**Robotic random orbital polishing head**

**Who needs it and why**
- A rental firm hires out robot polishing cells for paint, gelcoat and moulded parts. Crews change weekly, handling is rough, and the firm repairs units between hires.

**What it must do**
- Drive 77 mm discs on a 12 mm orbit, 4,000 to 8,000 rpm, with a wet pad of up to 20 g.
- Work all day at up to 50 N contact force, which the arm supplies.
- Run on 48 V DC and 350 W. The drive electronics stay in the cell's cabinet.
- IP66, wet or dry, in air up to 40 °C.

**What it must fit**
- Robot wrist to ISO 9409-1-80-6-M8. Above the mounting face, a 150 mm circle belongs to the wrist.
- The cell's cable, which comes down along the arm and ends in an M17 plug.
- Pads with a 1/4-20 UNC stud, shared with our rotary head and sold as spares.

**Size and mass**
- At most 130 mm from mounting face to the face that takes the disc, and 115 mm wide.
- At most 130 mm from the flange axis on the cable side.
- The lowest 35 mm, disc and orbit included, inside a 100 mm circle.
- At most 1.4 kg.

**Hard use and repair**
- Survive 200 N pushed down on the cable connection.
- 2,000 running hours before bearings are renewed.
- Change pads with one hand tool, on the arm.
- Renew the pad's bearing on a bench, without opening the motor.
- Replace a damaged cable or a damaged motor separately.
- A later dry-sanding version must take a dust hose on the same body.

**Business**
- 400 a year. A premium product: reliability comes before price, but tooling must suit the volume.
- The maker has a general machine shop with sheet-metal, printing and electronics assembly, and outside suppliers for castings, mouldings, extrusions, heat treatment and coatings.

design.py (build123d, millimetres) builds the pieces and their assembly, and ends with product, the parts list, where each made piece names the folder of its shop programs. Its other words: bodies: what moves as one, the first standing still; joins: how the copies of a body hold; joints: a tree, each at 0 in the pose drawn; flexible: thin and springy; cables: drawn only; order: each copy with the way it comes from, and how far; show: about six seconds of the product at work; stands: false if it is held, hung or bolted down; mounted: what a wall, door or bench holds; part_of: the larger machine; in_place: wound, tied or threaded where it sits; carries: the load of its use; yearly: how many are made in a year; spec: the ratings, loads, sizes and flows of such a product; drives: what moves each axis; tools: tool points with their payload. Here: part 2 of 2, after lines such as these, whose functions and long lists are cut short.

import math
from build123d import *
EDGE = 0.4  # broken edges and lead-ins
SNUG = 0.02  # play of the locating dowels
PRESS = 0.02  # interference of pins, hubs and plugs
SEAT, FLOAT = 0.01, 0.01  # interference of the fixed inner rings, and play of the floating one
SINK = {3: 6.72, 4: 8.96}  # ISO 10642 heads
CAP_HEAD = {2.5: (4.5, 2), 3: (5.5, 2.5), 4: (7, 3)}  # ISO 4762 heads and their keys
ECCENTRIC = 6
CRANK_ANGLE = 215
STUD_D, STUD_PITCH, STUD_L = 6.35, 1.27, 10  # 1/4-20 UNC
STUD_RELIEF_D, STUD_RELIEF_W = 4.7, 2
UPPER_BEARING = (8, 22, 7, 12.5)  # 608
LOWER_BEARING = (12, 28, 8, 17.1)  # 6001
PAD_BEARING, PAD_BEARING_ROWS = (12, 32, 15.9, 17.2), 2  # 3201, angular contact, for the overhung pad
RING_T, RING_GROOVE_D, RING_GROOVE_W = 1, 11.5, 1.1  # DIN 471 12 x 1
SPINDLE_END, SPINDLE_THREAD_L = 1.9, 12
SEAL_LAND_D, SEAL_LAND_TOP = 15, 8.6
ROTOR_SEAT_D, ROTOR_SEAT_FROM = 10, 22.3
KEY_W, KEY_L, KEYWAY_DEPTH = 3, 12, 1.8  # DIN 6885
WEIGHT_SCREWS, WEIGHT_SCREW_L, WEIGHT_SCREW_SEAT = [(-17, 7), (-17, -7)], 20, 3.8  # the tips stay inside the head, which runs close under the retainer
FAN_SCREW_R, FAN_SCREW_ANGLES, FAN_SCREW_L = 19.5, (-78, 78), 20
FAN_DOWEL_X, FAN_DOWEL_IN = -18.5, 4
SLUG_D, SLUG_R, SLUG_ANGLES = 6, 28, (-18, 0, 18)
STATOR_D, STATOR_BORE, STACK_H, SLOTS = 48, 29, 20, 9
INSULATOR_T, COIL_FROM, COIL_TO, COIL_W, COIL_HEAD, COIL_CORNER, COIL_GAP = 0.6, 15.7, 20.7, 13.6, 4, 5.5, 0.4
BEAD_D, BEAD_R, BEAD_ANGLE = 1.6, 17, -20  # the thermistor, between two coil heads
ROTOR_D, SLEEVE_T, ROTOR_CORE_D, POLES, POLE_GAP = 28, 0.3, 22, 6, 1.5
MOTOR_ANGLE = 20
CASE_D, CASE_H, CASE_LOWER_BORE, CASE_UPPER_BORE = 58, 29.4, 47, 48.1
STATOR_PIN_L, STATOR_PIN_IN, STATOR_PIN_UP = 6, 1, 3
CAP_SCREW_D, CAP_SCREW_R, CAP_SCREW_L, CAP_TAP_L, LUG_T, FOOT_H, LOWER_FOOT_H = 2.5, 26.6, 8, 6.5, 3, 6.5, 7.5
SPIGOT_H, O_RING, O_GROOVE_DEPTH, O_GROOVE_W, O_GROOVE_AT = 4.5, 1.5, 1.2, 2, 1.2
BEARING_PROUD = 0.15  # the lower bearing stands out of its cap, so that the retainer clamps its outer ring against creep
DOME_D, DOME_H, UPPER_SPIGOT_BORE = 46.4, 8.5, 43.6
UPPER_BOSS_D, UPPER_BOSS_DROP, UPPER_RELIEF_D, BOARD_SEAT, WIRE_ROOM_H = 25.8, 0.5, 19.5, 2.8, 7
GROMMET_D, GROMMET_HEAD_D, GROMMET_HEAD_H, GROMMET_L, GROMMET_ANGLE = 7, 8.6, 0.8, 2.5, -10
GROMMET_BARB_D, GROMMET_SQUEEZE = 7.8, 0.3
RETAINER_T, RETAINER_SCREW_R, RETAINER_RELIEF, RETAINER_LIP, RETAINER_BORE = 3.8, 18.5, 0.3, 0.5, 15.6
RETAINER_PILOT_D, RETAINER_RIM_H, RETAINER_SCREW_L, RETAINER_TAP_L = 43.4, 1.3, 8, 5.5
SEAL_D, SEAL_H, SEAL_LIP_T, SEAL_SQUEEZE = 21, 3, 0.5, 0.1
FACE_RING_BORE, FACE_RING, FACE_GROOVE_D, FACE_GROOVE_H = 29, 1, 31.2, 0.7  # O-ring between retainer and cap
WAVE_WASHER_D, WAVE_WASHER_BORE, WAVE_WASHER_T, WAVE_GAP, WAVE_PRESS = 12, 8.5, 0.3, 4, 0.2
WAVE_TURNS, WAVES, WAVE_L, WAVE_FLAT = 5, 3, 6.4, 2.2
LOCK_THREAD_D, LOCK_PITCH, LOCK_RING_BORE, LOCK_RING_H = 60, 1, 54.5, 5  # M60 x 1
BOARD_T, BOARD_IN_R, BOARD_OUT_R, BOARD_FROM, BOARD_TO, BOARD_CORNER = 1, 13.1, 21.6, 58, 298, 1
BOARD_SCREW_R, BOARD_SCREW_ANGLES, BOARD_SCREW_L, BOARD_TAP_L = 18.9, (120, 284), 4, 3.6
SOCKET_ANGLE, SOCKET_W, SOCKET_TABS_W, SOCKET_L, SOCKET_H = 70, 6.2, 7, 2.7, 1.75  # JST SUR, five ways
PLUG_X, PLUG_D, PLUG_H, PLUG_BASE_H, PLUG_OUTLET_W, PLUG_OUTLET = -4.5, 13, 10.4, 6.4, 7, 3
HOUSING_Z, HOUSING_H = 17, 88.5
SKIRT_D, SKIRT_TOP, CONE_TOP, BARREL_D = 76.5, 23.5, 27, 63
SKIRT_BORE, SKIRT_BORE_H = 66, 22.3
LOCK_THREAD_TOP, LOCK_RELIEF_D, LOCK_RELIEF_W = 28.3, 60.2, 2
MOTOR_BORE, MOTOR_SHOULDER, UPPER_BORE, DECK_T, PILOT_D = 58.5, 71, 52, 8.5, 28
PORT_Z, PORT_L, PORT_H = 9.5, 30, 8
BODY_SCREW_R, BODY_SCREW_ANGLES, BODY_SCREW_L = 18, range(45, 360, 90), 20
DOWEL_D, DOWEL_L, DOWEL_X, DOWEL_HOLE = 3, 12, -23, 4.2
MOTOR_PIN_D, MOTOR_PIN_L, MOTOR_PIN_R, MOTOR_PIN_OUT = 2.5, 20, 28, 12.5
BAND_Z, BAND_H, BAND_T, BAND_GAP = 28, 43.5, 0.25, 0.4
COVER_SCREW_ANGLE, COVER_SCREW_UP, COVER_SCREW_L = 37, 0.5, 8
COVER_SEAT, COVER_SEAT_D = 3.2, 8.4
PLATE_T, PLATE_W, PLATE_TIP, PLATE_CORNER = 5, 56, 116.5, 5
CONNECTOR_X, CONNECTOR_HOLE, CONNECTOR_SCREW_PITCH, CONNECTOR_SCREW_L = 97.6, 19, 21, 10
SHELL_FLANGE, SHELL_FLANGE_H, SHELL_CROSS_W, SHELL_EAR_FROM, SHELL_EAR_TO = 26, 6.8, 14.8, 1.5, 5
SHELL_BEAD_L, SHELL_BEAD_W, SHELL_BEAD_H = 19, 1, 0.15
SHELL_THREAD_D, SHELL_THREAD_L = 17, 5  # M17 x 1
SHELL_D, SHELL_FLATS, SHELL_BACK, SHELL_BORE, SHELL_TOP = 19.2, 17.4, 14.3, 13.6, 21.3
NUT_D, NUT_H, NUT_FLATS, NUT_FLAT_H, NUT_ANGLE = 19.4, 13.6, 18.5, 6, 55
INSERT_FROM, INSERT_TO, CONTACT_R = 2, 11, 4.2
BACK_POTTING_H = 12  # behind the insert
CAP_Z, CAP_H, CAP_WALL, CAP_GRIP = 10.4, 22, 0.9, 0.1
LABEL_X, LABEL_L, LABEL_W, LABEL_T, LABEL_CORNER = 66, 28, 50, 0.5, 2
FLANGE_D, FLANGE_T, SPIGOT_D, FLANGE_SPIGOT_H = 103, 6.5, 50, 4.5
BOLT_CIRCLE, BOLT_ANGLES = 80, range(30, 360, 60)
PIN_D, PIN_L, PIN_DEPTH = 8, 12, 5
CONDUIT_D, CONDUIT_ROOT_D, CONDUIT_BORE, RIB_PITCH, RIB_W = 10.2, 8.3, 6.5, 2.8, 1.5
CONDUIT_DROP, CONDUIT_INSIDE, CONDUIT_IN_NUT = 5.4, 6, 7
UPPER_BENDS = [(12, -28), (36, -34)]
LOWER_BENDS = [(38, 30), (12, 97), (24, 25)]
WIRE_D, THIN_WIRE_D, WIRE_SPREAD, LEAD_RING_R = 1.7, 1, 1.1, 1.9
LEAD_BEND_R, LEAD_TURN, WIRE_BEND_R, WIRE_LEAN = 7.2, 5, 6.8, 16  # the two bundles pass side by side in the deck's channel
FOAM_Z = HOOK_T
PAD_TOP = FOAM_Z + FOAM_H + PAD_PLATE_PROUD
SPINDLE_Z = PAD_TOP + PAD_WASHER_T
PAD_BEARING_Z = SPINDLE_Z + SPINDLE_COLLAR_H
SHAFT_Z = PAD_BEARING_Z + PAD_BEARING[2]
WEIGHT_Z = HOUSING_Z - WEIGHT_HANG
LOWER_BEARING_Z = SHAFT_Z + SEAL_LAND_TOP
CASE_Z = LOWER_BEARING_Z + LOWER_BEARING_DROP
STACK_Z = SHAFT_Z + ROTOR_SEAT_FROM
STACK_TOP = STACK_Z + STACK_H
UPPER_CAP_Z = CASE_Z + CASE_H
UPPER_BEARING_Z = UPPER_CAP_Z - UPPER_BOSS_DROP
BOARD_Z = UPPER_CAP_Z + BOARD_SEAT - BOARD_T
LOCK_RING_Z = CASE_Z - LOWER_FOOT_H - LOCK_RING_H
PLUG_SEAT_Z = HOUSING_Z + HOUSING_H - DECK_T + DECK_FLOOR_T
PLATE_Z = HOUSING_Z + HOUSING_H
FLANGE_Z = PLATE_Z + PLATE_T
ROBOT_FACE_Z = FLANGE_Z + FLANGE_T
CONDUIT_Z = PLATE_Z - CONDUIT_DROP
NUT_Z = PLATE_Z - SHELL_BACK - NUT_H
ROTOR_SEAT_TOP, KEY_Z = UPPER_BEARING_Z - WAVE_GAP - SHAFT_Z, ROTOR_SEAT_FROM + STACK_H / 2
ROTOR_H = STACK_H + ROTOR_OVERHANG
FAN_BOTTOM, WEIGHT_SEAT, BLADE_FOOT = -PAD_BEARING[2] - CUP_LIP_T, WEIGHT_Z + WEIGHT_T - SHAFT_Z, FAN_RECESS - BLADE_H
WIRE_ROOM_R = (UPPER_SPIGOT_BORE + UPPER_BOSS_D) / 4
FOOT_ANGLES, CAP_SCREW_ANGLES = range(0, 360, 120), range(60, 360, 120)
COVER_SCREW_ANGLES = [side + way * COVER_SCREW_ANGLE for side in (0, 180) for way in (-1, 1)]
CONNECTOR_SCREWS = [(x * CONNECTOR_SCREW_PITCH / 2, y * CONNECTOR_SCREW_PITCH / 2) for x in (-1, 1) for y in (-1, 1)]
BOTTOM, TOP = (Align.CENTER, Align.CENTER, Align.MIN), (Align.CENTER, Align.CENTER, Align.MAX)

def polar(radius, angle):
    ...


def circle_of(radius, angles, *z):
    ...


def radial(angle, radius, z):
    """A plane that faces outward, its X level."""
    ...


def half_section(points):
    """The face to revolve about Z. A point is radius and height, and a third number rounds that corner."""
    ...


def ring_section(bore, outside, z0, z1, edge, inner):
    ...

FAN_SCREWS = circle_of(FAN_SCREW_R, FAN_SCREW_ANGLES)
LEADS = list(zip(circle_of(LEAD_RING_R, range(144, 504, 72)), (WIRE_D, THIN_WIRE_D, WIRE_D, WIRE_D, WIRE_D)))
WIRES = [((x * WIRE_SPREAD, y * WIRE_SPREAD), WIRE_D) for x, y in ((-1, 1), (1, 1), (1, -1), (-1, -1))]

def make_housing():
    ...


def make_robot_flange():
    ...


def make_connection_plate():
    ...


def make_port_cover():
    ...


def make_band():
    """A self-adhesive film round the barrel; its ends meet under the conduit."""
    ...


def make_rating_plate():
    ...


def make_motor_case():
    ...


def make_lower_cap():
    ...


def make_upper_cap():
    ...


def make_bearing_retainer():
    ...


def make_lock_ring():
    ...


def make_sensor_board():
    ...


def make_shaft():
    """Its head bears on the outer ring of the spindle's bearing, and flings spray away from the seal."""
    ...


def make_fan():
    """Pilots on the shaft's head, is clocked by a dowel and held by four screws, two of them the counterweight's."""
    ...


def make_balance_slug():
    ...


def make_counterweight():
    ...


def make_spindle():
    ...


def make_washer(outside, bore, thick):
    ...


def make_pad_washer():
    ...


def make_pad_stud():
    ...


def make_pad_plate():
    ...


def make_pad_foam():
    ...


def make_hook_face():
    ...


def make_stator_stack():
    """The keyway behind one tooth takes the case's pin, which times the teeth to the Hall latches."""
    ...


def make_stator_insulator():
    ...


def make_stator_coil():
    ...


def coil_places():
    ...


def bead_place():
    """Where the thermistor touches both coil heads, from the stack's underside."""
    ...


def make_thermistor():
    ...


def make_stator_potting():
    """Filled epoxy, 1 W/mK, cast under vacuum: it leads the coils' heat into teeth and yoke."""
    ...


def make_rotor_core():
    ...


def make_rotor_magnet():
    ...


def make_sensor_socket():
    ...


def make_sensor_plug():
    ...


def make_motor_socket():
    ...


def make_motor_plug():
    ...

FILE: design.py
def make_connector_shell():
    """M17 panel connector; z = 0 is the face that bears on the plate."""
    back, bore, neck, end = SHELL_D / 2, SHELL_BORE / 2, SHELL_THREAD_D / 2, -SHELL_BACK - SHELL_THREAD_L
    with BuildPart() as shell:
        revolve(half_section([(bore, end), (neck, end), (neck, -SHELL_BACK), (back - 0.3, -SHELL_BACK), (back, 0.3 - SHELL_BACK), (back, 0),
                              (9.3, 0), (9.3, 6.2), (8.9, 6.6), (8.9, 7.6), (8.4, 8), (8.4, 9.6), (8.9, 10), (8.9, 12), (neck, 12.4), (neck, 17.5),
                              (7.7, 18.3), (7.7, SHELL_TOP), (bore, SHELL_TOP)]), Axis.Z)
        with Locations([(0, way * (SHELL_FLATS / 2 + 1), -SHELL_FLANGE_H) for way in (-1, 1)]):
            Box(SHELL_D, 2, SHELL_BACK - SHELL_FLANGE_H, align=TOP, mode=Mode.SUBTRACT)
        with BuildSketch():
            Rectangle(SHELL_FLANGE, SHELL_CROSS_W)
            Rectangle(SHELL_CROSS_W, SHELL_FLANGE)
            Circle(bore, mode=Mode.SUBTRACT)
        extrude(amount=-SHELL_FLANGE_H)
        with BuildSketch(Plane.XY.offset(-SHELL_EAR_FROM)):
            RectangleRounded(SHELL_FLANGE, SHELL_FLANGE, 1.5)
            Circle(bore, mode=Mode.SUBTRACT)
            with Locations(CONNECTOR_SCREWS):
                Circle(1.6, mode=Mode.SUBTRACT)
        extrude(amount=SHELL_EAR_FROM - SHELL_EAR_TO)
        with BuildSketch(*[radial(a, SHELL_FLANGE / 2, -(SHELL_EAR_FROM + SHELL_EAR_TO) / 2) for a in (90, 270)]):
            SlotOverall(SHELL_BEAD_L, SHELL_BEAD_W)
        extrude(amount=SHELL_BEAD_H)
    return shell.part


def make_connector_nut():
    r, lip, neck, floor = NUT_D / 2, CONDUIT_ROOT_D / 2, SHELL_THREAD_D / 2, NUT_H - SHELL_THREAD_L
    with BuildPart() as nut:
        revolve(half_section([(lip, 0), (r, 0, 1), (r, NUT_H - 0.5), (r - 0.3, NUT_H - 0.2), (8.9, NUT_H - 0.2), (8.9, NUT_H), (neck, NUT_H), (neck, floor),
                              (CONDUIT_D / 2 + 0.1, floor), (CONDUIT_D / 2 + 0.1, 0.6), (lip, 0.6)]), Axis.Z)
        with GridLocations(NUT_FLATS + 2, 0, 2, 1):
            Box(2, NUT_D, NUT_FLAT_H, align=BOTTOM, mode=Mode.SUBTRACT)
    return nut.part


CONTACTS = [(0, 0), *circle_of(CONTACT_R, range(0, 360, 45))]
WIRED_CONTACTS = [polar(CONTACT_R, math.degrees(math.atan2(y, x))) for (x, y), _ in WIRES]


def make_connector_insert():
    with BuildPart() as insert:
        Cylinder(SHELL_BORE / 2, INSERT_TO - INSERT_FROM, align=BOTTOM)
        with Locations(CONTACTS):
            Hole(0.5)
    return insert.part


def make_connector_contact():
    with BuildPart() as contact:
        revolve(half_section([(0, -4), (0.9, -4), (0.9, 0), (0.5, 0), (0.5, 16, 0.4), (0, 16)]), Axis.Z)
    return contact.part


def make_connector_potting():
    """Covers the crimps and the ends of the wires' insulation, since the conduit is open to the wet housing."""
    contact = make_connector_contact()
    with BuildPart() as potting:
        Cylinder((SHELL_BORE - SNUG) / 2, BACK_POTTING_H, align=TOP)
        with Locations(CONTACTS):
            add(contact, mode=Mode.SUBTRACT)
        with Locations(WIRED_CONTACTS):
            Hole(WIRE_D / 2)
    return potting.part


def make_dust_cap():
    mouth, grip, top = 8.9, (SHELL_THREAD_D - CAP_GRIP) / 2, 8
    with BuildPart() as cap:
        revolve(half_section([(mouth, 0), (9.5, 0), (9.5, 7.5, 10), (9.1, 11.5, 10), (top + CAP_WALL, CAP_H, 1.2), (0, CAP_H), (0, CAP_H - CAP_WALL),
                              (top, CAP_H - CAP_WALL), (8.2, 11.5), (grip, 7.5), (grip, 2.1), (mouth, 1.7)]), Axis.Z)
    return cap.part


def conduit_path():
    """The conduit's centre line in XZ, from inside the housing to inside the connector's nut."""
    heading = reach = 0
    for radius, angle in UPPER_BENDS + LOWER_BENDS:
        reach += math.copysign(radius, angle) * (polar(1, heading + angle)[1] - polar(1, heading)[1])
        heading += angle
    slope = sum(angle for _, angle in UPPER_BENDS)
    straight = (CONNECTOR_X - BARREL_D / 2 - reach) / polar(1, slope)[0]
    with BuildLine() as path:
        at, heading = Vector(BARREL_D / 2, CONDUIT_Z), 0
        Line(at - (CONDUIT_INSIDE, 0), at)
        for radius, angle in [*UPPER_BENDS, (straight, 0), *LOWER_BENDS]:
            piece = JernArc(at, polar(1, heading), radius, angle) if angle else Line(at, at + Vector(polar(radius, heading)))
            at, heading = piece @ 1, heading + angle
        Line(at, (at.X, NUT_Z + CONDUIT_IN_NUT))
    return path.wire().rotate(Axis.X, 90)


def make_conduit():
    path = conduit_path()
    first = CONDUIT_INSIDE + RIB_W / 2 + 0.1  # the rib outside the housing's web
    last = path.length - CONDUIT_IN_NUT + 0.6 + RIB_W / 2  # the rib inside the nut's lip
    count = round((last - first) / RIB_PITCH)
    places = [first - 0.1 - k * RIB_PITCH for k in (1, 2)] + [first + k * (last - first) / count for k in range(count + 2)]
    with BuildPart() as rib:
        revolve(half_section([(CONDUIT_BORE / 2 + 0.3, -RIB_W / 2), (CONDUIT_D / 2, -RIB_W / 2, 0.45), (CONDUIT_D / 2, RIB_W / 2, 0.45), (CONDUIT_BORE / 2 + 0.3, RIB_W / 2)]), Axis.Z)
    with BuildPart() as conduit:
        with BuildSketch(Plane(path @ 0, x_dir=(0, 1, 0), z_dir=path % 0)):
            Circle(CONDUIT_ROOT_D / 2)
            Circle(CONDUIT_BORE / 2, mode=Mode.SUBTRACT)
        sweep(path=path)
        with Locations([Plane(path @ (s / path.length), x_dir=(0, -1, 0), z_dir=path % (s / path.length)) for s in places]):
            add(rib.part)
    return conduit.part


def make_grommet():
    head, waist, barb, roof = GROMMET_HEAD_D / 2, (GROMMET_D + GROMMET_SQUEEZE) / 2, GROMMET_BARB_D / 2, DOME_H - WIRE_ROOM_H
    with BuildPart() as grommet:
        revolve(half_section([(0, -GROMMET_L), (waist - EDGE, -GROMMET_L), (barb, -roof), (waist, -roof), (waist, 0), (head, 0),
                              (head, GROMMET_HEAD_H), (0, GROMMET_HEAD_H)]), Axis.Z)
        for at, size in LEADS:
            with Locations(at):
                Hole(size / 2)
    return grommet.part


# ---------------------------------------------------------------- bought: standard parts

def ball_rows(width, rows):
    return [(0, 0, width * (k + 0.5) / rows) for k in range(rows)]


def make_bearing_inner(bore, outside, width, shoulder, rows=1):
    with BuildPart() as ring:
        revolve(ring_section(bore, shoulder, 0, width, 0.3, 0.3), Axis.Z)
        with Locations(ball_rows(width, rows)):
            Torus((bore + outside) / 4, 0.15 * (outside - bore) + SEAT, mode=Mode.SUBTRACT)
    return ring.part


def make_bearing_outer(bore, outside, width, shoulder, rows=1):
    lip, land, r = shoulder / 2 + 0.3, outside / 2 - 1.5, outside / 2
    with BuildPart() as ring:
        revolve(half_section([(lip, 0.3), (land, 0.3), (land, 0), (r - 0.3, 0), (r, 0.3), (r, width - 0.3), (r - 0.3, width), (land, width),
                              (land, width - 0.3), (lip, width - 0.3)]), Axis.Z)
        with Locations(ball_rows(width, rows)):
            Torus((bore + outside) / 4, 0.15 * (outside - bore))
    return ring.part


def make_retaining_ring():
    """DIN 471 12 x 1."""
    r = RING_GROOVE_D / 2
    with BuildPart() as ring:
        with BuildSketch():
            Circle(r + 1.7)
            Circle(r, mode=Mode.SUBTRACT)
            with Locations([(math.sqrt((r + 1.9) ** 2 - y ** 2), y) for y in (-2.3, 2.3)]):
                Circle(1.5)
                Circle(0.75, mode=Mode.SUBTRACT)
            with Locations((r, 0)):
                Rectangle(10, 1.4, mode=Mode.SUBTRACT)
        extrude(amount=RING_T)
    return ring.part


def make_wave_washer():
    pitch = (WAVE_GAP + 2 * WAVE_PRESS) / WAVE_TURNS
    rise, tip, flat = pitch - WAVE_WASHER_T, WAVE_L / 2, WAVE_FLAT / 2
    with BuildPart() as washer:
        Cylinder(WAVE_WASHER_D / 2, WAVE_TURNS * pitch, align=BOTTOM)
        Hole(WAVE_WASHER_BORE / 2)
        for turn in range(WAVE_TURNS + 1):
            with BuildSketch(*[radial((k + turn / 2) * 360 / WAVES, 0, turn * pitch) for k in range(WAVES)]):
                Polygon((-tip, 0), (-flat, -rise), (flat, -rise), (tip, 0), (flat, rise), (-flat, rise), align=None)
            extrude(amount=WAVE_WASHER_D, mode=Mode.SUBTRACT)
    return washer.part


def make_shaft_seal():
    lip, r, flat = SEAL_LAND_D / 2 - SEAL_SQUEEZE, (SEAL_D + 2 * PRESS) / 2, SEAL_H - 0.4
    with BuildPart() as seal:
        revolve(half_section([(r, 0), (r, SEAL_H), (lip + 1.6, SEAL_H), (lip + 1.6, flat), (lip, flat, 1.2), (lip, 0.4), (lip + SEAL_LIP_T, 0.4),
                              (lip + SEAL_LIP_T, flat - SEAL_LIP_T, 0.7), (r - 1.2, flat - SEAL_LIP_T), (r - 1.2, 0)]), Axis.Z)
    return seal.part


def make_o_ring(bore, cord=O_RING):
    with BuildPart() as ring:
        Torus((bore + cord) / 2, cord / 2)
    return ring.part


def make_dowel(d, length):
    with BuildPart() as pin:
        Cylinder(d / 2, length, align=BOTTOM)
        chamfer(pin.edges().filter_by(GeomType.CIRCLE).sort_by(Axis.Z)[0], d / 10)
        chamfer(pin.edges().filter_by(GeomType.CIRCLE).sort_by(Axis.Z)[-1], d / 16)
    return pin.part


def make_key():
    with BuildPart() as key:
        with BuildSketch():
            SlotOverall(KEY_L, KEY_W, rotation=90)
        extrude(amount=KEY_W)
    return key.part


def shank(d, length):
    return [(0, -length), (0.4 * d, -length), (d / 2, 0.1 * d - length)]


def make_cap_screw(d, length):
    head, key = CAP_HEAD[d]
    with BuildPart() as screw:
        revolve(half_section([*shank(d, length), (d / 2, 0), (head / 2, 0), (head / 2, d, 0.4), (0, d)]), Axis.Z)
        with BuildSketch(Plane.XY.offset(d)):
            RegularPolygon(key / 2, 6, major_radius=False)
        extrude(amount=-0.55 * d, mode=Mode.SUBTRACT)
    return screw.part


def make_countersunk_screw(d, length):
    with BuildPart() as screw:
        revolve(half_section([*shank(d, length), (d / 2, (d - SINK[d]) / 2), (SINK[d] / 2, 0), (0, 0)]), Axis.Z)
        with BuildSketch():
            RegularPolygon((d + 1) / 4, 6, major_radius=False)
        extrude(amount=-0.4 * d, mode=Mode.SUBTRACT)
    return screw.part


def make_button_screw(d, length):
    """Button head with a six-lobe recess."""
    with BuildPart() as screw:
        with BuildSketch(Plane.XZ):
            with BuildLine():
                Polyline((2.1, 2.2), (0, 2.2), *shank(d, length), (d / 2, 0), (3.8, 0), (3.8, 0.4))
                RadiusArc((3.8, 0.4), (2.1, 2.2), -4)
            make_face()
        revolve(axis=Axis.Z)
        with BuildSketch(Plane.XY.offset(2.2)):
            Circle(1.95)
            with PolarLocations(2.05, 6):
                Circle(0.65, mode=Mode.SUBTRACT)
        extrude(amount=-1.6, mode=Mode.SUBTRACT)
    return screw.part


def make_pan_screw(d, length):
    with BuildPart() as screw:
        revolve(half_section([*shank(d, length), (d / 2, 0), (d, 0), (d, 0.8 * d, 0.85), (0, 0.8 * d)]), Axis.Z)
        with Locations([Location((0, 0, 0.8 * d), (0, 0, a)) for a in (0, 90)]):
            Box(d, 0.45, 1, align=TOP, mode=Mode.SUBTRACT)
    return screw.part


# ---------------------------------------------------------------- places

def on_motor(z, x=0, y=0):
    return Rot(Z=MOTOR_ANGLE) * Pos(x, y, z)


def on_shaft(z, x=0, y=0):
    return Rot(Z=CRANK_ANGLE) * Pos(x, y, z)


def on_spindle(z):
    return on_shaft(z, ECCENTRIC)


def on_connector(z, x=0, y=0):
    return Pos(CONNECTOR_X + x, y, z)


FLIP = Rot(X=180)
SOCKET_PLACE = on_motor(BOARD_Z + BOARD_T) * Rot(Z=SOCKET_ANGLE) * Pos(X=WIRE_ROOM_R)
GROMMET_PLACE = on_motor(UPPER_CAP_Z + DOME_H) * Rot(Z=GROMMET_ANGLE) * Pos(X=WIRE_ROOM_R)
UP, OUT = Vector(0, 0, 1), Vector(1, 0, 0)


def in_bundle(place, line):
    """One wire's points beside the middle line of its bundle, which is given as points and headings."""
    x, y = place
    across = [Vector(0, 1, 0).cross(way).normalized() for _, way in line]
    return [(Vector(at) + side * x + way.cross(side) * y, way) for (at, way), side in zip(line, across)]


def lead_way(k):
    """From the sensor plug, the thermistor or a coil, through the grommet to the motor's socket."""
    (x, y), _ = LEADS[k]
    under, over = ((GROMMET_PLACE * Pos(x, y, z)).position for z in (-GROMMET_L, GROMMET_HEAD_H))
    if k == 0:
        plug, dip = SOCKET_PLACE * Pos(0, -SOCKET_L / 2 - 1.2, SOCKET_H / 2), GROMMET_PLACE * Pos(x, y + 3 * WIRE_D, -GROMMET_L - 3 * WIRE_D)
        start = [(at.position, -at.y_axis.direction) for at in (plug, dip)]
    elif k == 1:
        start = [((on_motor(STACK_Z) * Pos(bead_place())).position + UP * BEAD_D / 2, UP)]
    else:
        start = [(Vector(under.X, under.Y, STACK_TOP + COIL_HEAD - 1), UP)]
    middle, level = GROMMET_PLACE.position, PLUG_SEAT_Z + PLUG_OUTLET
    corner, inward = Vector(middle.X, middle.Y, level), -OUT.rotate(Axis.Z, LEAD_TURN)
    line = [(corner - UP * LEAD_BEND_R, UP), (corner + inward * LEAD_BEND_R, inward), ((PLUG_X + PLUG_D / 2, 0, level), -OUT)]
    return [*start, (under, UP), (over, UP), *in_bundle((x, y), line)]


def wire_way(k):
    """From the motor plug, under the flange's pilot and through the conduit to a contact of the connector."""
    (x, y), _ = WIRES[k]
    path, down = conduit_path(), -UP.rotate(Axis.X, -WIRE_LEAN)
    start = Vector(PLUG_X + PLUG_D / 2, 0, PLUG_SEAT_Z + PLUG_BASE_H + PLUG_H - PLUG_OUTLET)
    low = start + (OUT + down) * 2 * WIRE_BEND_R
    back = (path @ 0 - low).normalized()
    line = [(start, OUT), ((start + low) / 2, down), (low, OUT), ((low + path @ 0) / 2, back * 2 * back.X - OUT),
            *[(path @ (step / 24), path % (step / 24)) for step in range(25)]]
    potted = [(on_connector(PLATE_Z + INSERT_FROM - depth, *WIRED_CONTACTS[k]).position, UP) for depth in (BACK_POTTING_H, 4)]
    return [*in_bundle((x, y), line), *potted]


if __name__ == "__main__":
    cover, slug, coil, insulator, magnet, contact = make_port_cover(), make_balance_slug(), make_stator_coil(), make_stator_insulator(), make_rotor_magnet(), make_connector_contact()
    cover_screw, connector_screw, cap_screw = make_button_screw(4, COVER_SCREW_L), make_cap_screw(3, CONNECTOR_SCREW_L), make_cap_screw(CAP_SCREW_D, CAP_SCREW_L)
    body_screw, retainer_screw, board_screw = make_countersunk_screw(4, BODY_SCREW_L), make_countersunk_screw(3, RETAINER_SCREW_L), make_pan_screw(2, BOARD_SCREW_L)
    weight_screw, fan_screw = make_cap_screw(4, WEIGHT_SCREW_L), make_countersunk_screw(3, FAN_SCREW_L)
    o_ring_at = O_GROOVE_AT + O_GROOVE_W / 2
    assembly = Compound(children=[
        Pos(Z=HOUSING_Z) * make_housing(),  # Housing-1
        Pos(Z=FLANGE_Z) * make_robot_flange(),  # Robot flange-1
        Pos(-BOLT_CIRCLE / 2, 0, ROBOT_FACE_Z - PIN_DEPTH) * make_dowel(PIN_D, PIN_L),  # Locating pin-1
        Pos(Z=PLATE_Z) * make_connection_plate(),  # Connection plate-1
        Pos(DOWEL_X, 0, PLATE_Z + (PLATE_T - DOWEL_L) / 2) * make_dowel(DOWEL_D, DOWEL_L),  # Plate dowel-1
        *[Pos(at) * body_screw for at in circle_of(BODY_SCREW_R, BODY_SCREW_ANGLES, ROBOT_FACE_Z)],  # Body screw
        Pos(LABEL_X, 0, FLANGE_Z) * make_rating_plate(),  # Rating plate-1
        Pos(Z=HOUSING_Z + BAND_Z) * make_band(),  # Band-1
        *[Pos(Z=HOUSING_Z + PORT_Z) * Rot(Z=a) * cover for a in (0, 180)],  # Port cover
        *[radial(a, SKIRT_D / 2 + COVER_SEAT, HOUSING_Z + PORT_Z + COVER_SCREW_UP).location * cover_screw for a in COVER_SCREW_ANGLES],  # Cover screw
        on_connector(PLATE_Z) * make_connector_shell(),  # Connector shell-1
        on_connector(NUT_Z) * Rot(Z=NUT_ANGLE) * make_connector_nut(),  # Connector nut-1
        on_connector(PLATE_Z + INSERT_FROM) * make_connector_insert(),  # Connector insert-1
        *[on_connector(PLATE_Z + INSERT_FROM, *at) * contact for at in CONTACTS],  # Connector contact
        on_connector(PLATE_Z + INSERT_FROM) * make_connector_potting(),  # Connector potting-1
        *[on_connector(PLATE_Z - SHELL_EAR_TO, *at) * FLIP * connector_screw for at in CONNECTOR_SCREWS],  # Connector screw
        on_connector(PLATE_Z + CAP_Z) * make_dust_cap(),  # Dust cap-1
        Location() * make_conduit(),  # Conduit-1
        Pos(PLUG_X, 0, PLUG_SEAT_Z) * make_motor_socket(),  # Motor socket-1
        Pos(PLUG_X, 0, PLUG_SEAT_Z + PLUG_BASE_H) * make_motor_plug(),  # Motor plug-1
        on_motor(HOUSING_Z + MOTOR_SHOULDER - MOTOR_PIN_OUT, MOTOR_PIN_R) * make_dowel(MOTOR_PIN_D, MOTOR_PIN_L),  # Motor pin-1
        Pos(Z=LOCK_RING_Z) * make_lock_ring(),  # Lock ring-1
        on_motor(CASE_Z) * make_motor_case(),  # Motor case-1
        on_motor(STACK_Z) * radial(0, STATOR_D / 2 - STATOR_PIN_IN, STATOR_PIN_UP).location * make_dowel(MOTOR_PIN_D, STATOR_PIN_L),  # Stator pin-1
        on_motor(STACK_Z) * make_stator_stack(),  # Stator stack-1
        *[on_motor(z) * insulator for z in (STACK_Z - INSULATOR_T, STACK_TOP)],  # Stator insulator
        *[on_motor(STACK_Z) * place * coil for place in coil_places()],  # Stator coil
        on_motor(STACK_Z) * Pos(bead_place()) * make_thermistor(),  # Thermistor-1
        on_motor(STACK_Z) * make_stator_potting(),  # Stator potting-1
        on_motor(CASE_Z) * make_lower_cap(),  # Lower cap-1
        Pos(Z=CASE_Z + o_ring_at) * make_o_ring(CASE_LOWER_BORE - 2 * O_RING),  # Lower O-ring-1
        *[on_motor(CASE_Z - LUG_T, *at) * FLIP * cap_screw for at in circle_of(CAP_SCREW_R, CAP_SCREW_ANGLES)],  # Cap screw
        on_motor(UPPER_CAP_Z) * make_upper_cap(),  # Upper cap-1
        Pos(Z=UPPER_CAP_Z - o_ring_at) * make_o_ring(STATOR_D - 2 * O_RING),  # Upper O-ring-1
        *[on_motor(UPPER_CAP_Z + LUG_T, *at) * cap_screw for at in circle_of(CAP_SCREW_R, CAP_SCREW_ANGLES)],  # Cap screw
        GROMMET_PLACE * make_grommet(),  # Grommet-1
        on_motor(BOARD_Z) * make_sensor_board(),  # Sensor board-1
        SOCKET_PLACE * make_sensor_socket(),  # Sensor socket-1
        SOCKET_PLACE * make_sensor_plug(),  # Sensor plug-1
        *[on_motor(BOARD_Z, *at) * FLIP * board_screw for at in circle_of(BOARD_SCREW_R, BOARD_SCREW_ANGLES)],  # Board screw
        on_motor(LOWER_BEARING_Z - RETAINER_T) * make_bearing_retainer(),  # Bearing retainer-1
        *[on_motor(LOWER_BEARING_Z - RETAINER_T, *at) * FLIP * retainer_screw for at in circle_of(RETAINER_SCREW_R, FOOT_ANGLES)],  # Retainer screw
        Pos(Z=LOWER_BEARING_Z - RETAINER_T + RETAINER_LIP) * make_shaft_seal(),  # Shaft seal-1

        Pos(Z=LOWER_BEARING_Z + (BEARING_PROUD + FACE_GROOVE_H) / 2) * make_o_ring(FACE_RING_BORE, FACE_RING),  # Retainer O-ring-1
        Pos(Z=LOWER_BEARING_Z) * make_bearing_outer(*LOWER_BEARING),  # Lower bearing outer ring-1
        Pos(Z=LOWER_BEARING_Z) * make_bearing_inner(*LOWER_BEARING),  # Lower bearing inner ring-1
        Pos(Z=UPPER_BEARING_Z) * make_bearing_outer(*UPPER_BEARING),  # Upper bearing outer ring-1
        Pos(Z=UPPER_BEARING_Z) * make_bearing_inner(*UPPER_BEARING),  # Upper bearing inner ring-1
        on_shaft(UPPER_BEARING_Z - WAVE_GAP - WAVE_PRESS) * make_wave_washer(),  # Wave washer-1
        on_shaft(SHAFT_Z) * make_shaft(),  # Shaft-1
        on_shaft(LOWER_BEARING_Z + LOWER_BEARING[2]) * make_retaining_ring(),  # Shaft ring-1
        on_shaft(SHAFT_Z) * radial(0, ROTOR_SEAT_D / 2 - KEYWAY_DEPTH, KEY_Z).location * make_key(),  # Rotor key-1
        on_shaft(STACK_Z) * make_rotor_core(),  # Rotor core-1
        *[on_shaft(STACK_Z) * Rot(Z=k * 360 / POLES) * magnet for k in range(POLES)],  # Rotor magnet
        on_shaft(STACK_Z) * make_washer(ROTOR_D, ROTOR_D - 2 * SLEEVE_T, ROTOR_H),  # Rotor sleeve-1
        on_shaft(SHAFT_Z + FAN_DOWEL_IN - DOWEL_L, FAN_DOWEL_X) * make_dowel(DOWEL_D, DOWEL_L),  # Fan dowel-1
        on_shaft(SHAFT_Z) * make_fan(),  # Fan-1
        *[on_shaft(SHAFT_Z + FAN_BOTTOM, *at) * FLIP * fan_screw for at in FAN_SCREWS],  # Fan screw
        *[on_shaft(SHAFT_Z + BLADE_FOOT, *at) * slug for at in circle_of(SLUG_R, SLUG_ANGLES)],  # Balance slug
        on_shaft(WEIGHT_Z) * make_counterweight(),  # Counterweight-1
        *[on_shaft(WEIGHT_Z + WEIGHT_SCREW_SEAT, *at) * FLIP * weight_screw for at in WEIGHT_SCREWS],  # Weight screw
        on_spindle(PAD_BEARING_Z) * make_bearing_outer(*PAD_BEARING, PAD_BEARING_ROWS),  # Spindle bearing outer ring-1
        on_spindle(PAD_BEARING_Z) * make_bearing_inner(*PAD_BEARING, PAD_BEARING_ROWS),  # Spindle bearing inner ring-1
        on_spindle(SPINDLE_Z) * make_spindle(),  # Spindle-1
        on_spindle(PAD_BEARING_Z + PAD_BEARING[2]) * make_retaining_ring(),  # Spindle ring-1
        on_spindle(PAD_TOP) * make_pad_washer(),  # Pad washer-1
        on_spindle(PAD_TOP) * make_pad_stud(),  # Pad stud-1
        on_spindle(PAD_TOP) * make_pad_plate(),  # Pad plate-1
        on_spindle(FOAM_Z) * make_pad_foam(),  # Pad foam-1
        on_spindle(0) * make_hook_face(),  # Hook face-1
    ])


def copies(name, count):
    return [f"{name}-{k + 1}" for k in range(count)]


def made(folder, material, finish, **more):
    return {"folder": folder, "material": material, "finish": finish, **more}


def thread(male, d, pitch, z0, z1):
    return [{"male": male, "d": d, "pitch": pitch, "from": [0, 0, z0], "to": [0, 0, z1]}]


def put(names, way=None, travel=0):
    return {"put": [names] if isinstance(names, str) else names, **({"from": list(way), "travel": travel} if way else {})}


def cable(size, finish, way):
    return {"d": size, "finish": finish, "through": [["frame", tuple(at), tuple(heading)] for at, heading in way]}


ABOVE, BELOW = (0, 0, 1), (0, 0, -1)
ALUMINIUM, BLACK = "aluminium 6061-T6", "#202023 anodised"
STATOR_KIT = "frameless brushless motor stator 48 x 20, 48 V 350 W, class F, potted, with NTC thermistor"
ROTOR_KIT = "frameless brushless motor rotor 28 x 24, 6 poles"
CONNECTOR = "M17 panel connector, 9 contacts, 14 A, IP67"
SPINDLE_BEARING = "double-row angular contact ball bearing 3201-2RS, 12 x 32 x 15.9"  # L10 about 4,000 h at top speed with the heaviest pad
SLUGS = copies("Balance slug", len(SLUG_ANGLES))
STATOR = ["Stator stack-1", *copies("Stator insulator", 2), *copies("Stator coil", SLOTS), "Thermistor-1", "Stator potting-1"]
ROTOR = ["Rotor core-1", *copies("Rotor magnet", POLES), "Rotor sleeve-1"]
PHASES = ("#a3141c plastic", "#0f6b52 plastic", "black plastic")
PAD_AXIS = [*polar(ECCENTRIC, CRANK_ANGLE), 0]

product = {
    "name": "Robotic random orbital polishing head, 77 mm",
    "yearly": 400,
    "pieces": {
        "Housing": made("housing", ALUMINIUM, BLACK, threads=thread(False, LOCK_THREAD_D, LOCK_PITCH, SKIRT_BORE_H, LOCK_THREAD_TOP)),
        "Robot flange": made("robot_flange", ALUMINIUM, BLACK),
        "Connection plate": made("connection_plate", ALUMINIUM, BLACK),
        "Port cover": made("port_cover", "PA12", "#262626 plastic"),
        "Band": made("band", "PET", "#f0bd1e plastic", flexible=True),
        "Rating plate": made("rating_plate", "PET", "#8c8c8c plastic"),
        "Motor case": made("motor_case", "aluminium 6063-T6", BLACK),
        "Lower cap": made("lower_cap", ALUMINIUM, BLACK),
        "Upper cap": made("upper_cap", ALUMINIUM, BLACK),
        "Bearing retainer": made("bearing_retainer", ALUMINIUM, BLACK),
        "Lock ring": made("lock_ring", ALUMINIUM, BLACK, threads=thread(True, LOCK_THREAD_D, LOCK_PITCH, 0, LOCK_RING_H)),
        "Sensor board": made("sensor_board", "FR4", "green plastic"),
        "Shaft": made("shaft", "alloy steel 42CrMo4", "nickel"),
        "Fan": made("fan", ALUMINIUM, BLACK),
        "Balance slug": made("balance_slug", "brass C360", "brass"),
        "Counterweight": made("counterweight", "mild steel S235", "#26282a zinc flake"),
        "Spindle": made("spindle", "alloy steel 42CrMo4", "nickel", threads=thread(False, STUD_D, STUD_PITCH, 0, SPINDLE_THREAD_L)),
        "Pad washer": made("pad_washer", "phenolic laminate", "#4a1a20 plastic"),
        "Pad stud": made("pad_stud", "free-cutting steel 11SMnPb30", "zinc steel", threads=thread(True, STUD_D, STUD_PITCH, STUD_RELIEF_W, STUD_L)),
        "Pad plate": made("pad_plate", "PA6-GF30", "#2b2620 plastic"),
        "Pad foam": made("pad_foam", "foam", "#eeb030 plastic"),
        "Hook face": {"bought": "self-adhesive hook fabric disc 74 mm", "material": "fabric", "finish": "#1c1c1e fabric", "grams": 2},
        "Stator stack": {"bought": STATOR_KIT, "material": "electrical steel", "finish": "steel", "grams": 104},
        "Stator insulator": {"bought": STATOR_KIT, "material": "PA6-GF30", "finish": "white plastic", "grams": 0.5},
        "Stator coil": {"bought": STATOR_KIT, "material": "copper", "finish": "copper", "grams": 6.2},
        "Thermistor": {"bought": STATOR_KIT, "material": "glass", "finish": "#b5651d plastic", "grams": 0.01},
        "Stator potting": {"bought": STATOR_KIT, "material": "epoxy", "finish": "black plastic", "grams": 14},
        "Rotor core": {"bought": ROTOR_KIT, "material": "steel", "finish": "steel", "grams": 51},
        "Rotor magnet": {"bought": ROTOR_KIT, "material": "NdFeB", "finish": "nickel", "grams": 5.5},
        "Rotor sleeve": {"bought": ROTOR_KIT, "material": "glass-epoxy", "finish": "#b9c48a plastic", "grams": 1.2},
        "Sensor socket": {"bought": "JST SM05B-SURS-TF socket", "finish": "white plastic", "grams": 0.1},
        "Sensor plug": {"bought": "JST 05SUR-32S keyed plug", "finish": "white plastic", "grams": 0.1},
        "Motor socket": {"bought": "angled hybrid socket 13 mm, 3 power contacts 15 A and 6 signal contacts, keyed, IP67", "material": "PA6-GF30", "finish": "black plastic", "grams": 3},
        "Motor plug": {"bought": "angled hybrid plug 13 mm, 3 power contacts 15 A and 6 signal contacts, keyed, IP67", "material": "PA6-GF30", "finish": "black plastic", "grams": 3},
        "Connector shell": {"bought": CONNECTOR, "material": "zinc", "finish": "nickel", "grams": 43},
        "Connector nut": {"bought": CONNECTOR, "material": "zinc", "finish": "nickel", "grams": 14},
        "Connector insert": {"bought": CONNECTOR, "material": "PBT-GF30", "finish": "black plastic", "grams": 2},
        "Connector contact": {"bought": CONNECTOR, "material": "brass", "finish": "gold", "grams": 0.2},
        "Connector potting": {"bought": "two-part epoxy potting resin", "material": "epoxy", "finish": "black plastic", "grams": 2.4},
        "Dust cap": {"bought": "protective cap for M17 connector", "material": "LDPE", "finish": "#e2e2e2 plastic", "grams": 1.2, "flexible": True},  # translucent
        "Conduit": {"bought": "corrugated conduit PA6 NW 7, 10 mm", "material": "PA6", "finish": "#101010 plastic", "grams": 4, "flexible": True},
        "Grommet": {"bought": "five-wire grommet 7 mm", "material": "rubber NBR", "finish": "black rubber", "grams": 0.2},
        "Shaft seal": {"bought": "PTFE lip shaft seal 15 x 21 x 3, stainless case, dry running to 25 m/s", "material": "PTFE", "finish": "dark grey plastic", "grams": 1.3, "flexible": True},
        "Lower O-ring": {"bought": "ORING 44x1.5", "material": "rubber NBR"},
        "Upper O-ring": {"bought": "ORING 45x1.5", "material": "rubber NBR"},
        "Retainer O-ring": {"bought": f"ORING {FACE_RING_BORE}x{FACE_RING}", "material": "rubber NBR"},
        "Lower bearing outer ring": {"bought": "BEARING 6001"},
        "Lower bearing inner ring": {"bought": "BEARING 6001"},
        "Upper bearing outer ring": {"bought": "BEARING 608"},
        "Upper bearing inner ring": {"bought": "BEARING 608"},
        "Spindle bearing outer ring": {"bought": SPINDLE_BEARING, "material": "bearing steel 100Cr6", "finish": "steel", "grams": 44},
        "Spindle bearing inner ring": {"bought": SPINDLE_BEARING, "material": "bearing steel 100Cr6", "finish": "steel", "grams": 14},
        "Wave washer": {"bought": "multi-turn wave spring washer 12 x 8.5, free height 7.2, 40 N at 4 mm", "material": "spring steel", "finish": "blackened steel", "grams": 0.5, "flexible": True},
        "Shaft ring": {"bought": "retaining ring DIN 471 12x1", "material": "spring steel", "finish": "blackened steel", "grams": 0.5, "flexible": True},
        "Spindle ring": {"bought": "retaining ring DIN 471 12x1", "material": "spring steel", "finish": "blackened steel", "grams": 0.5, "flexible": True},
        "Rotor key": {"bought": "parallel key DIN 6885 A 3x3x12", "material": "steel C45", "finish": "steel", "grams": 0.8},
        "Locating pin": {"bought": f"ISO2338 {PIN_D}x{PIN_L}", "finish": "blackened steel"},
        "Plate dowel": {"bought": f"ISO2338 {DOWEL_D}x{DOWEL_L}", "finish": "stainless steel"},
        "Motor pin": {"bought": f"ISO2338 {MOTOR_PIN_D}x{MOTOR_PIN_L}", "finish": "stainless steel"},
        "Stator pin": {"bought": f"ISO2338 {MOTOR_PIN_D}x{STATOR_PIN_L}", "finish": "stainless steel"},
        "Fan dowel": {"bought": f"ISO2338 {DOWEL_D}x{DOWEL_L}", "finish": "stainless steel"},
        "Body screw": {"bought": f"ISO10642 M4x{BODY_SCREW_L}", "finish": "stainless steel"},
        "Weight screw": {"bought": f"ISO4762 M4x{WEIGHT_SCREW_L}", "finish": "zinc steel"},  # class 10.9, 3.5 N m
        "Fan screw": {"bought": f"ISO10642 M3x{FAN_SCREW_L}", "finish": "zinc steel"},  # class 10.9, 1.2 N m
        "Retainer screw": {"bought": f"ISO10642 M3x{RETAINER_SCREW_L}", "finish": "stainless steel"},  # 0.6 N m, in turn
        "Cover screw": {"bought": f"ISO7380 M4x{COVER_SCREW_L}", "finish": "#5a5856 steel"},  # 0.4 N m, so that the cover doesn't creep
        "Connector screw": {"bought": f"ISO4762 M3x{CONNECTOR_SCREW_L}", "finish": "zinc steel"},
        "Cap screw": {"bought": f"ISO4762 M{CAP_SCREW_D}x{CAP_SCREW_L}", "finish": "stainless steel"},
        "Board screw": {"bought": f"ISO7045 M2x{BOARD_SCREW_L}", "finish": "zinc steel"},
    },
    "bodies": {
        "frame": ["Housing-1"],
        "rotor": ["Shaft-1", "Shaft ring-1", "Rotor key-1", *ROTOR, "Wave washer-1", "Lower bearing inner ring-1", "Upper bearing inner ring-1", "Fan dowel-1",
                  "Fan-1", *copies("Fan screw", 2), *SLUGS, "Counterweight-1", *copies("Weight screw", 2), "Spindle bearing outer ring-1"],
        "pad": ["Spindle-1", "Spindle bearing inner ring-1", "Spindle ring-1", "Pad washer-1", "Pad stud-1", "Pad plate-1", "Pad foam-1", "Hook face-1"],
    },
    "joins": [
        ["Locating pin-1", "Robot flange-1", "press"], ["Plate dowel-1", "Connection plate-1", "press"], ["Motor pin-1", "Housing-1", "press"],
        ["Band-1", "Housing-1", "glue"], ["Rating plate-1", "Connection plate-1", "glue"],
        ["Dust cap-1", "Connector shell-1", "press"], ["Conduit-1", "Connector nut-1", "snap"],
        ["Connector insert-1", "Connector shell-1", "press"], *[[contact, "Connector insert-1", "press"] for contact in copies("Connector contact", len(CONTACTS))],
        ["Connector potting-1", "Connector shell-1", "glue"],
        ["Stator stack-1", "Motor case-1", "press"],  # shrunk in, with the case at 140 C
        ["Stator pin-1", "Motor case-1", "press"], ["Motor plug-1", "Motor socket-1", "press"],  # the flange keeps the plug home
        ["Grommet-1", "Upper cap-1", "glue"],  # the grommet snaps in and is potted
        ["Sensor socket-1", "Sensor board-1", "solder"], ["Sensor plug-1", "Sensor socket-1", "press"],  # the plug has a friction lock and a dab of silicone
        ["Lower bearing outer ring-1", "Lower cap-1", "press"], ["Upper bearing outer ring-1", "Upper cap-1", "press"],
        ["Shaft seal-1", "Bearing retainer-1", "press"],
        ["Lower bearing inner ring-1", "Shaft-1", "press"], ["Rotor core-1", "Shaft-1", "press"], ["Fan dowel-1", "Shaft-1", "press"],
        ["Shaft ring-1", "Shaft-1", "snap"], ["Spindle ring-1", "Spindle-1", "snap"],
        *[[slug, "Fan-1", "glue"] for slug in SLUGS],
        ["Spindle bearing outer ring-1", "Fan-1", "press"], ["Spindle bearing inner ring-1", "Spindle-1", "press"],
        ["Pad plate-1", "Pad stud-1", "overmould"], ["Pad foam-1", "Pad plate-1", "overmould"], ["Hook face-1", "Pad foam-1", "glue"],
    ],
    # Seen from the robot the shaft turns clockwise, so that drag tightens the pad's right-hand thread.
    "joints": [
        {"name": "motor", "type": "hinge", "on": "frame", "moves": "rotor", "at": [0, 0, STACK_Z], "axis": [0, 0, -1]},
        {"name": "spindle", "type": "hinge", "on": "rotor", "moves": "pad", "at": [*PAD_AXIS[:2], PAD_BEARING_Z], "axis": [0, 0, -1]},
    ],
    # Direct drive: 0.36 N m takes 5.6 A rms a phase, 11 A/mm2, and loses 17 W in the copper; at 8,000 rpm iron, bearings and seal add 15 W.
    # Fins, caps and housing shed 1.4 W/K, so the winding stays near 85 C in air of 45 C. The drive allows the peak for 10 s.
    "drives": [{"joint": "motor", "by": ["Stator stack-1", "Rotor core-1"], "rated": 0.36, "peak": 0.7, "speed": 48000, "brake": False}],
    "tools": [{"on": "Hook face-1", "at": PAD_AXIS, "payload_kg": 0.02}],
    "carries": [{"on": ["Hook face-1"], "newtons": 50, "way": [0, 0, 1]}],
    # Rails, both from the drive in the cell's cabinet, through the M17 connector (14 A a contact) and the motor's plug (15 A):
    #   48 V DC, 7.3 A, switched as three phases: motor, by the red, green and black 1 mm2 wires (11 A rms at peak torque).
    #   5 V DC, 25 mA at most: three Hall latches, by the motor's grey five-core cable, and the thermistor in the coil heads, by its white pair.
    #   Both share a ground at the motor's socket, and go on by the harness's grey six-core cable to the drive's Hall and temperature inputs.
    # The fan rides on the shaft, and there is no brake. The cell's stop button cuts the 48 V by contactors ahead of the drive.
    # Fuse, current limit and the trip at 130 C are in the cabinet; the head holds extra-low voltage only.
    # The motor's leads are potted in its grommet and end in its socket, which passes the deck's channel: motor and harness are changed apart.
    "cables": [*[cable(LEADS[k][1], colour, lead_way(k)) for k, colour in enumerate(("grey plastic", "white plastic", *PHASES))],
               *[cable(WIRE_D, colour, wire_way(k)) for k, colour in enumerate(("grey plastic", *PHASES))]],
    "order": [
        put("Housing-1"),
        put("Motor pin-1", ABOVE, 32),
        {"group": "stator", "steps": [put("Motor case-1"), put("Stator pin-1", (*polar(1, MOTOR_ANGLE), 0), 8), put(STATOR, ABOVE, 35)]},
        {"group": "retainer", "steps": [put("Bearing retainer-1"), put("Shaft seal-1", ABOVE, 8)]},
        {"group": "lower end", "steps": [
            put("Lower cap-1"), put("Lower O-ring-1", ABOVE, 8), put(["Lower bearing outer ring-1", "Lower bearing inner ring-1"], BELOW, 12),
            put("Retainer O-ring-1", BELOW, 5), put("@retainer", BELOW, 10), put(copies("Retainer screw", 3), BELOW, 12)]},
        {"group": "sensor", "steps": [put("Sensor board-1"), put("Sensor socket-1", ABOVE, 5), put("Sensor plug-1", (*polar(1, MOTOR_ANGLE + SOCKET_ANGLE - 90), 0), 5)]},
        {"group": "upper end", "steps": [
            put("Upper cap-1"), put(["Upper bearing outer ring-1", "Upper bearing inner ring-1"], BELOW, 14), put("Upper O-ring-1", BELOW, 8),
            put("@sensor", BELOW, 12), put(copies("Board screw", 2), BELOW, 12)]},
        # The seal passes the shaft's shoulders on a fitting cone. The leads rise through the cap's open hole; then the grommet slides down them.
        {"group": "motor", "steps": [
            put("Shaft-1"), put("Fan dowel-1", BELOW, 8), put("@lower end", ABOVE, 55), put("Shaft ring-1", ABOVE, 42),
            put("Rotor key-1", (*polar(1, CRANK_ANGLE), 0), 10), put(ROTOR, ABOVE, 35), put("Wave washer-1", ABOVE, 15),
            put("@stator", ABOVE, 42), put(copies("Cap screw", 6)[:3], BELOW, 12), put("@upper end", ABOVE, 15), put(copies("Cap screw", 6)[3:], ABOVE, 12),
            put("Grommet-1", ABOVE, 6)]},
        put("@motor", BELOW, 80),
        put("Lock ring-1", BELOW, 32),
        put("Motor socket-1", ABOVE, 12),
        # Bearing and spindle are pressed on the bench, each against its own ring, and are renewed there: no press force reaches the motor.
        {"group": "fan", "steps": [
            put("Fan-1"), put(SLUGS, ABOVE, 10), put(["Spindle bearing outer ring-1", "Spindle bearing inner ring-1"], ABOVE, 22),
            put("Spindle-1", BELOW, 22), put("Spindle ring-1", ABOVE, 8)]},
        put("@fan", BELOW, 25),
        put(copies("Fan screw", 2), BELOW, 25),
        put("Counterweight-1", BELOW, 12),
        put(copies("Weight screw", 2), BELOW, 27),
        {"put": ["Band-1"], "in_place": "wound"},
        {"group": "harness", "steps": [put(["Connector shell-1", "Connector nut-1", "Connector insert-1", *copies("Connector contact", len(CONTACTS))]),
                                       {"put": ["Connector potting-1"], "in_place": "poured"}, put("Conduit-1", BELOW, 10)]},
        put("@harness", ABOVE, 70),
        put("Motor plug-1", ABOVE, 8),
        {"group": "plate", "steps": [put("Connection plate-1"), put("Plate dowel-1", ABOVE, 12), put("Rating plate-1", ABOVE, 5)]},
        put("@plate", ABOVE, 30),
        put(copies("Connector screw", 4), BELOW, 15),
        {"group": "flange", "steps": [put("Robot flange-1"), put("Locating pin-1", ABOVE, 10)]},
        put("@flange", ABOVE, 15),
        put(copies("Body screw", 4), ABOVE, 28),
        put("Dust cap-1", ABOVE, 15),
        *[put(f"Port cover-{k + 1}", (way, 0, 0), 20) for k, way in enumerate((1, -1))],
        *[put(f"Cover screw-{k + 1}", (*polar(1, a), 0), 12) for k, a in enumerate(COVER_SCREW_ANGLES)],
        {"group": "backing pad", "steps": [put("Pad stud-1"), put("Pad plate-1", BELOW, 15), put("Pad foam-1", BELOW, 10), put("Hook face-1", BELOW, 5), put("Pad washer-1", ABOVE, 12)]},
        put("@backing pad", BELOW, 15),  # 4 N m by hand, against a thin 17 mm spanner on the spindle's flats
    ],
    # The pad orbits with the shaft, and friction lets it creep round in its own bearing.
    "show": [
        {"move": {"motor": 360, "spindle": -340}, "seconds": 1.5, "steady": True},
        {"move": {"motor": 3240, "spindle": -2880}, "seconds": 3.5, "steady": True},
        {"move": {"motor": 3600, "spindle": -3220}, "seconds": 1.2, "steady": True},
    ],
    "stands": False,
    "mounted": ["Robot flange-1"],
    "part_of": "robot arm",
    "spec": {
        "grams": 1100, "volts": 48, "watts": 350, "ip": 66,
        "size": [FLANGE_D / 2 + PLATE_TIP, FLANGE_D, None],
        "mates": [["Robot flange-1", "PCD 80"], ["Spindle-1", "1/4-20"]],
        # Contact force, the pull of the orbiting pad at top speed, a hand on the connector, and peak torque
        "loads": [{"on": "Hook face-1", "newtons": 50, "way": [0, 0, 1], "at": PAD_AXIS},
                  {"on": "Pad plate-1", "newtons": 350, "way": [*polar(1, CRANK_ANGLE), 0]},
                  {"on": "Connection plate-1", "newtons": 200, "way": [0, 0, -1], "at": [CONNECTOR_X, 0, FLANGE_Z]},
                  {"joint": "motor", "newton_metres": 0.7}],
    },
}
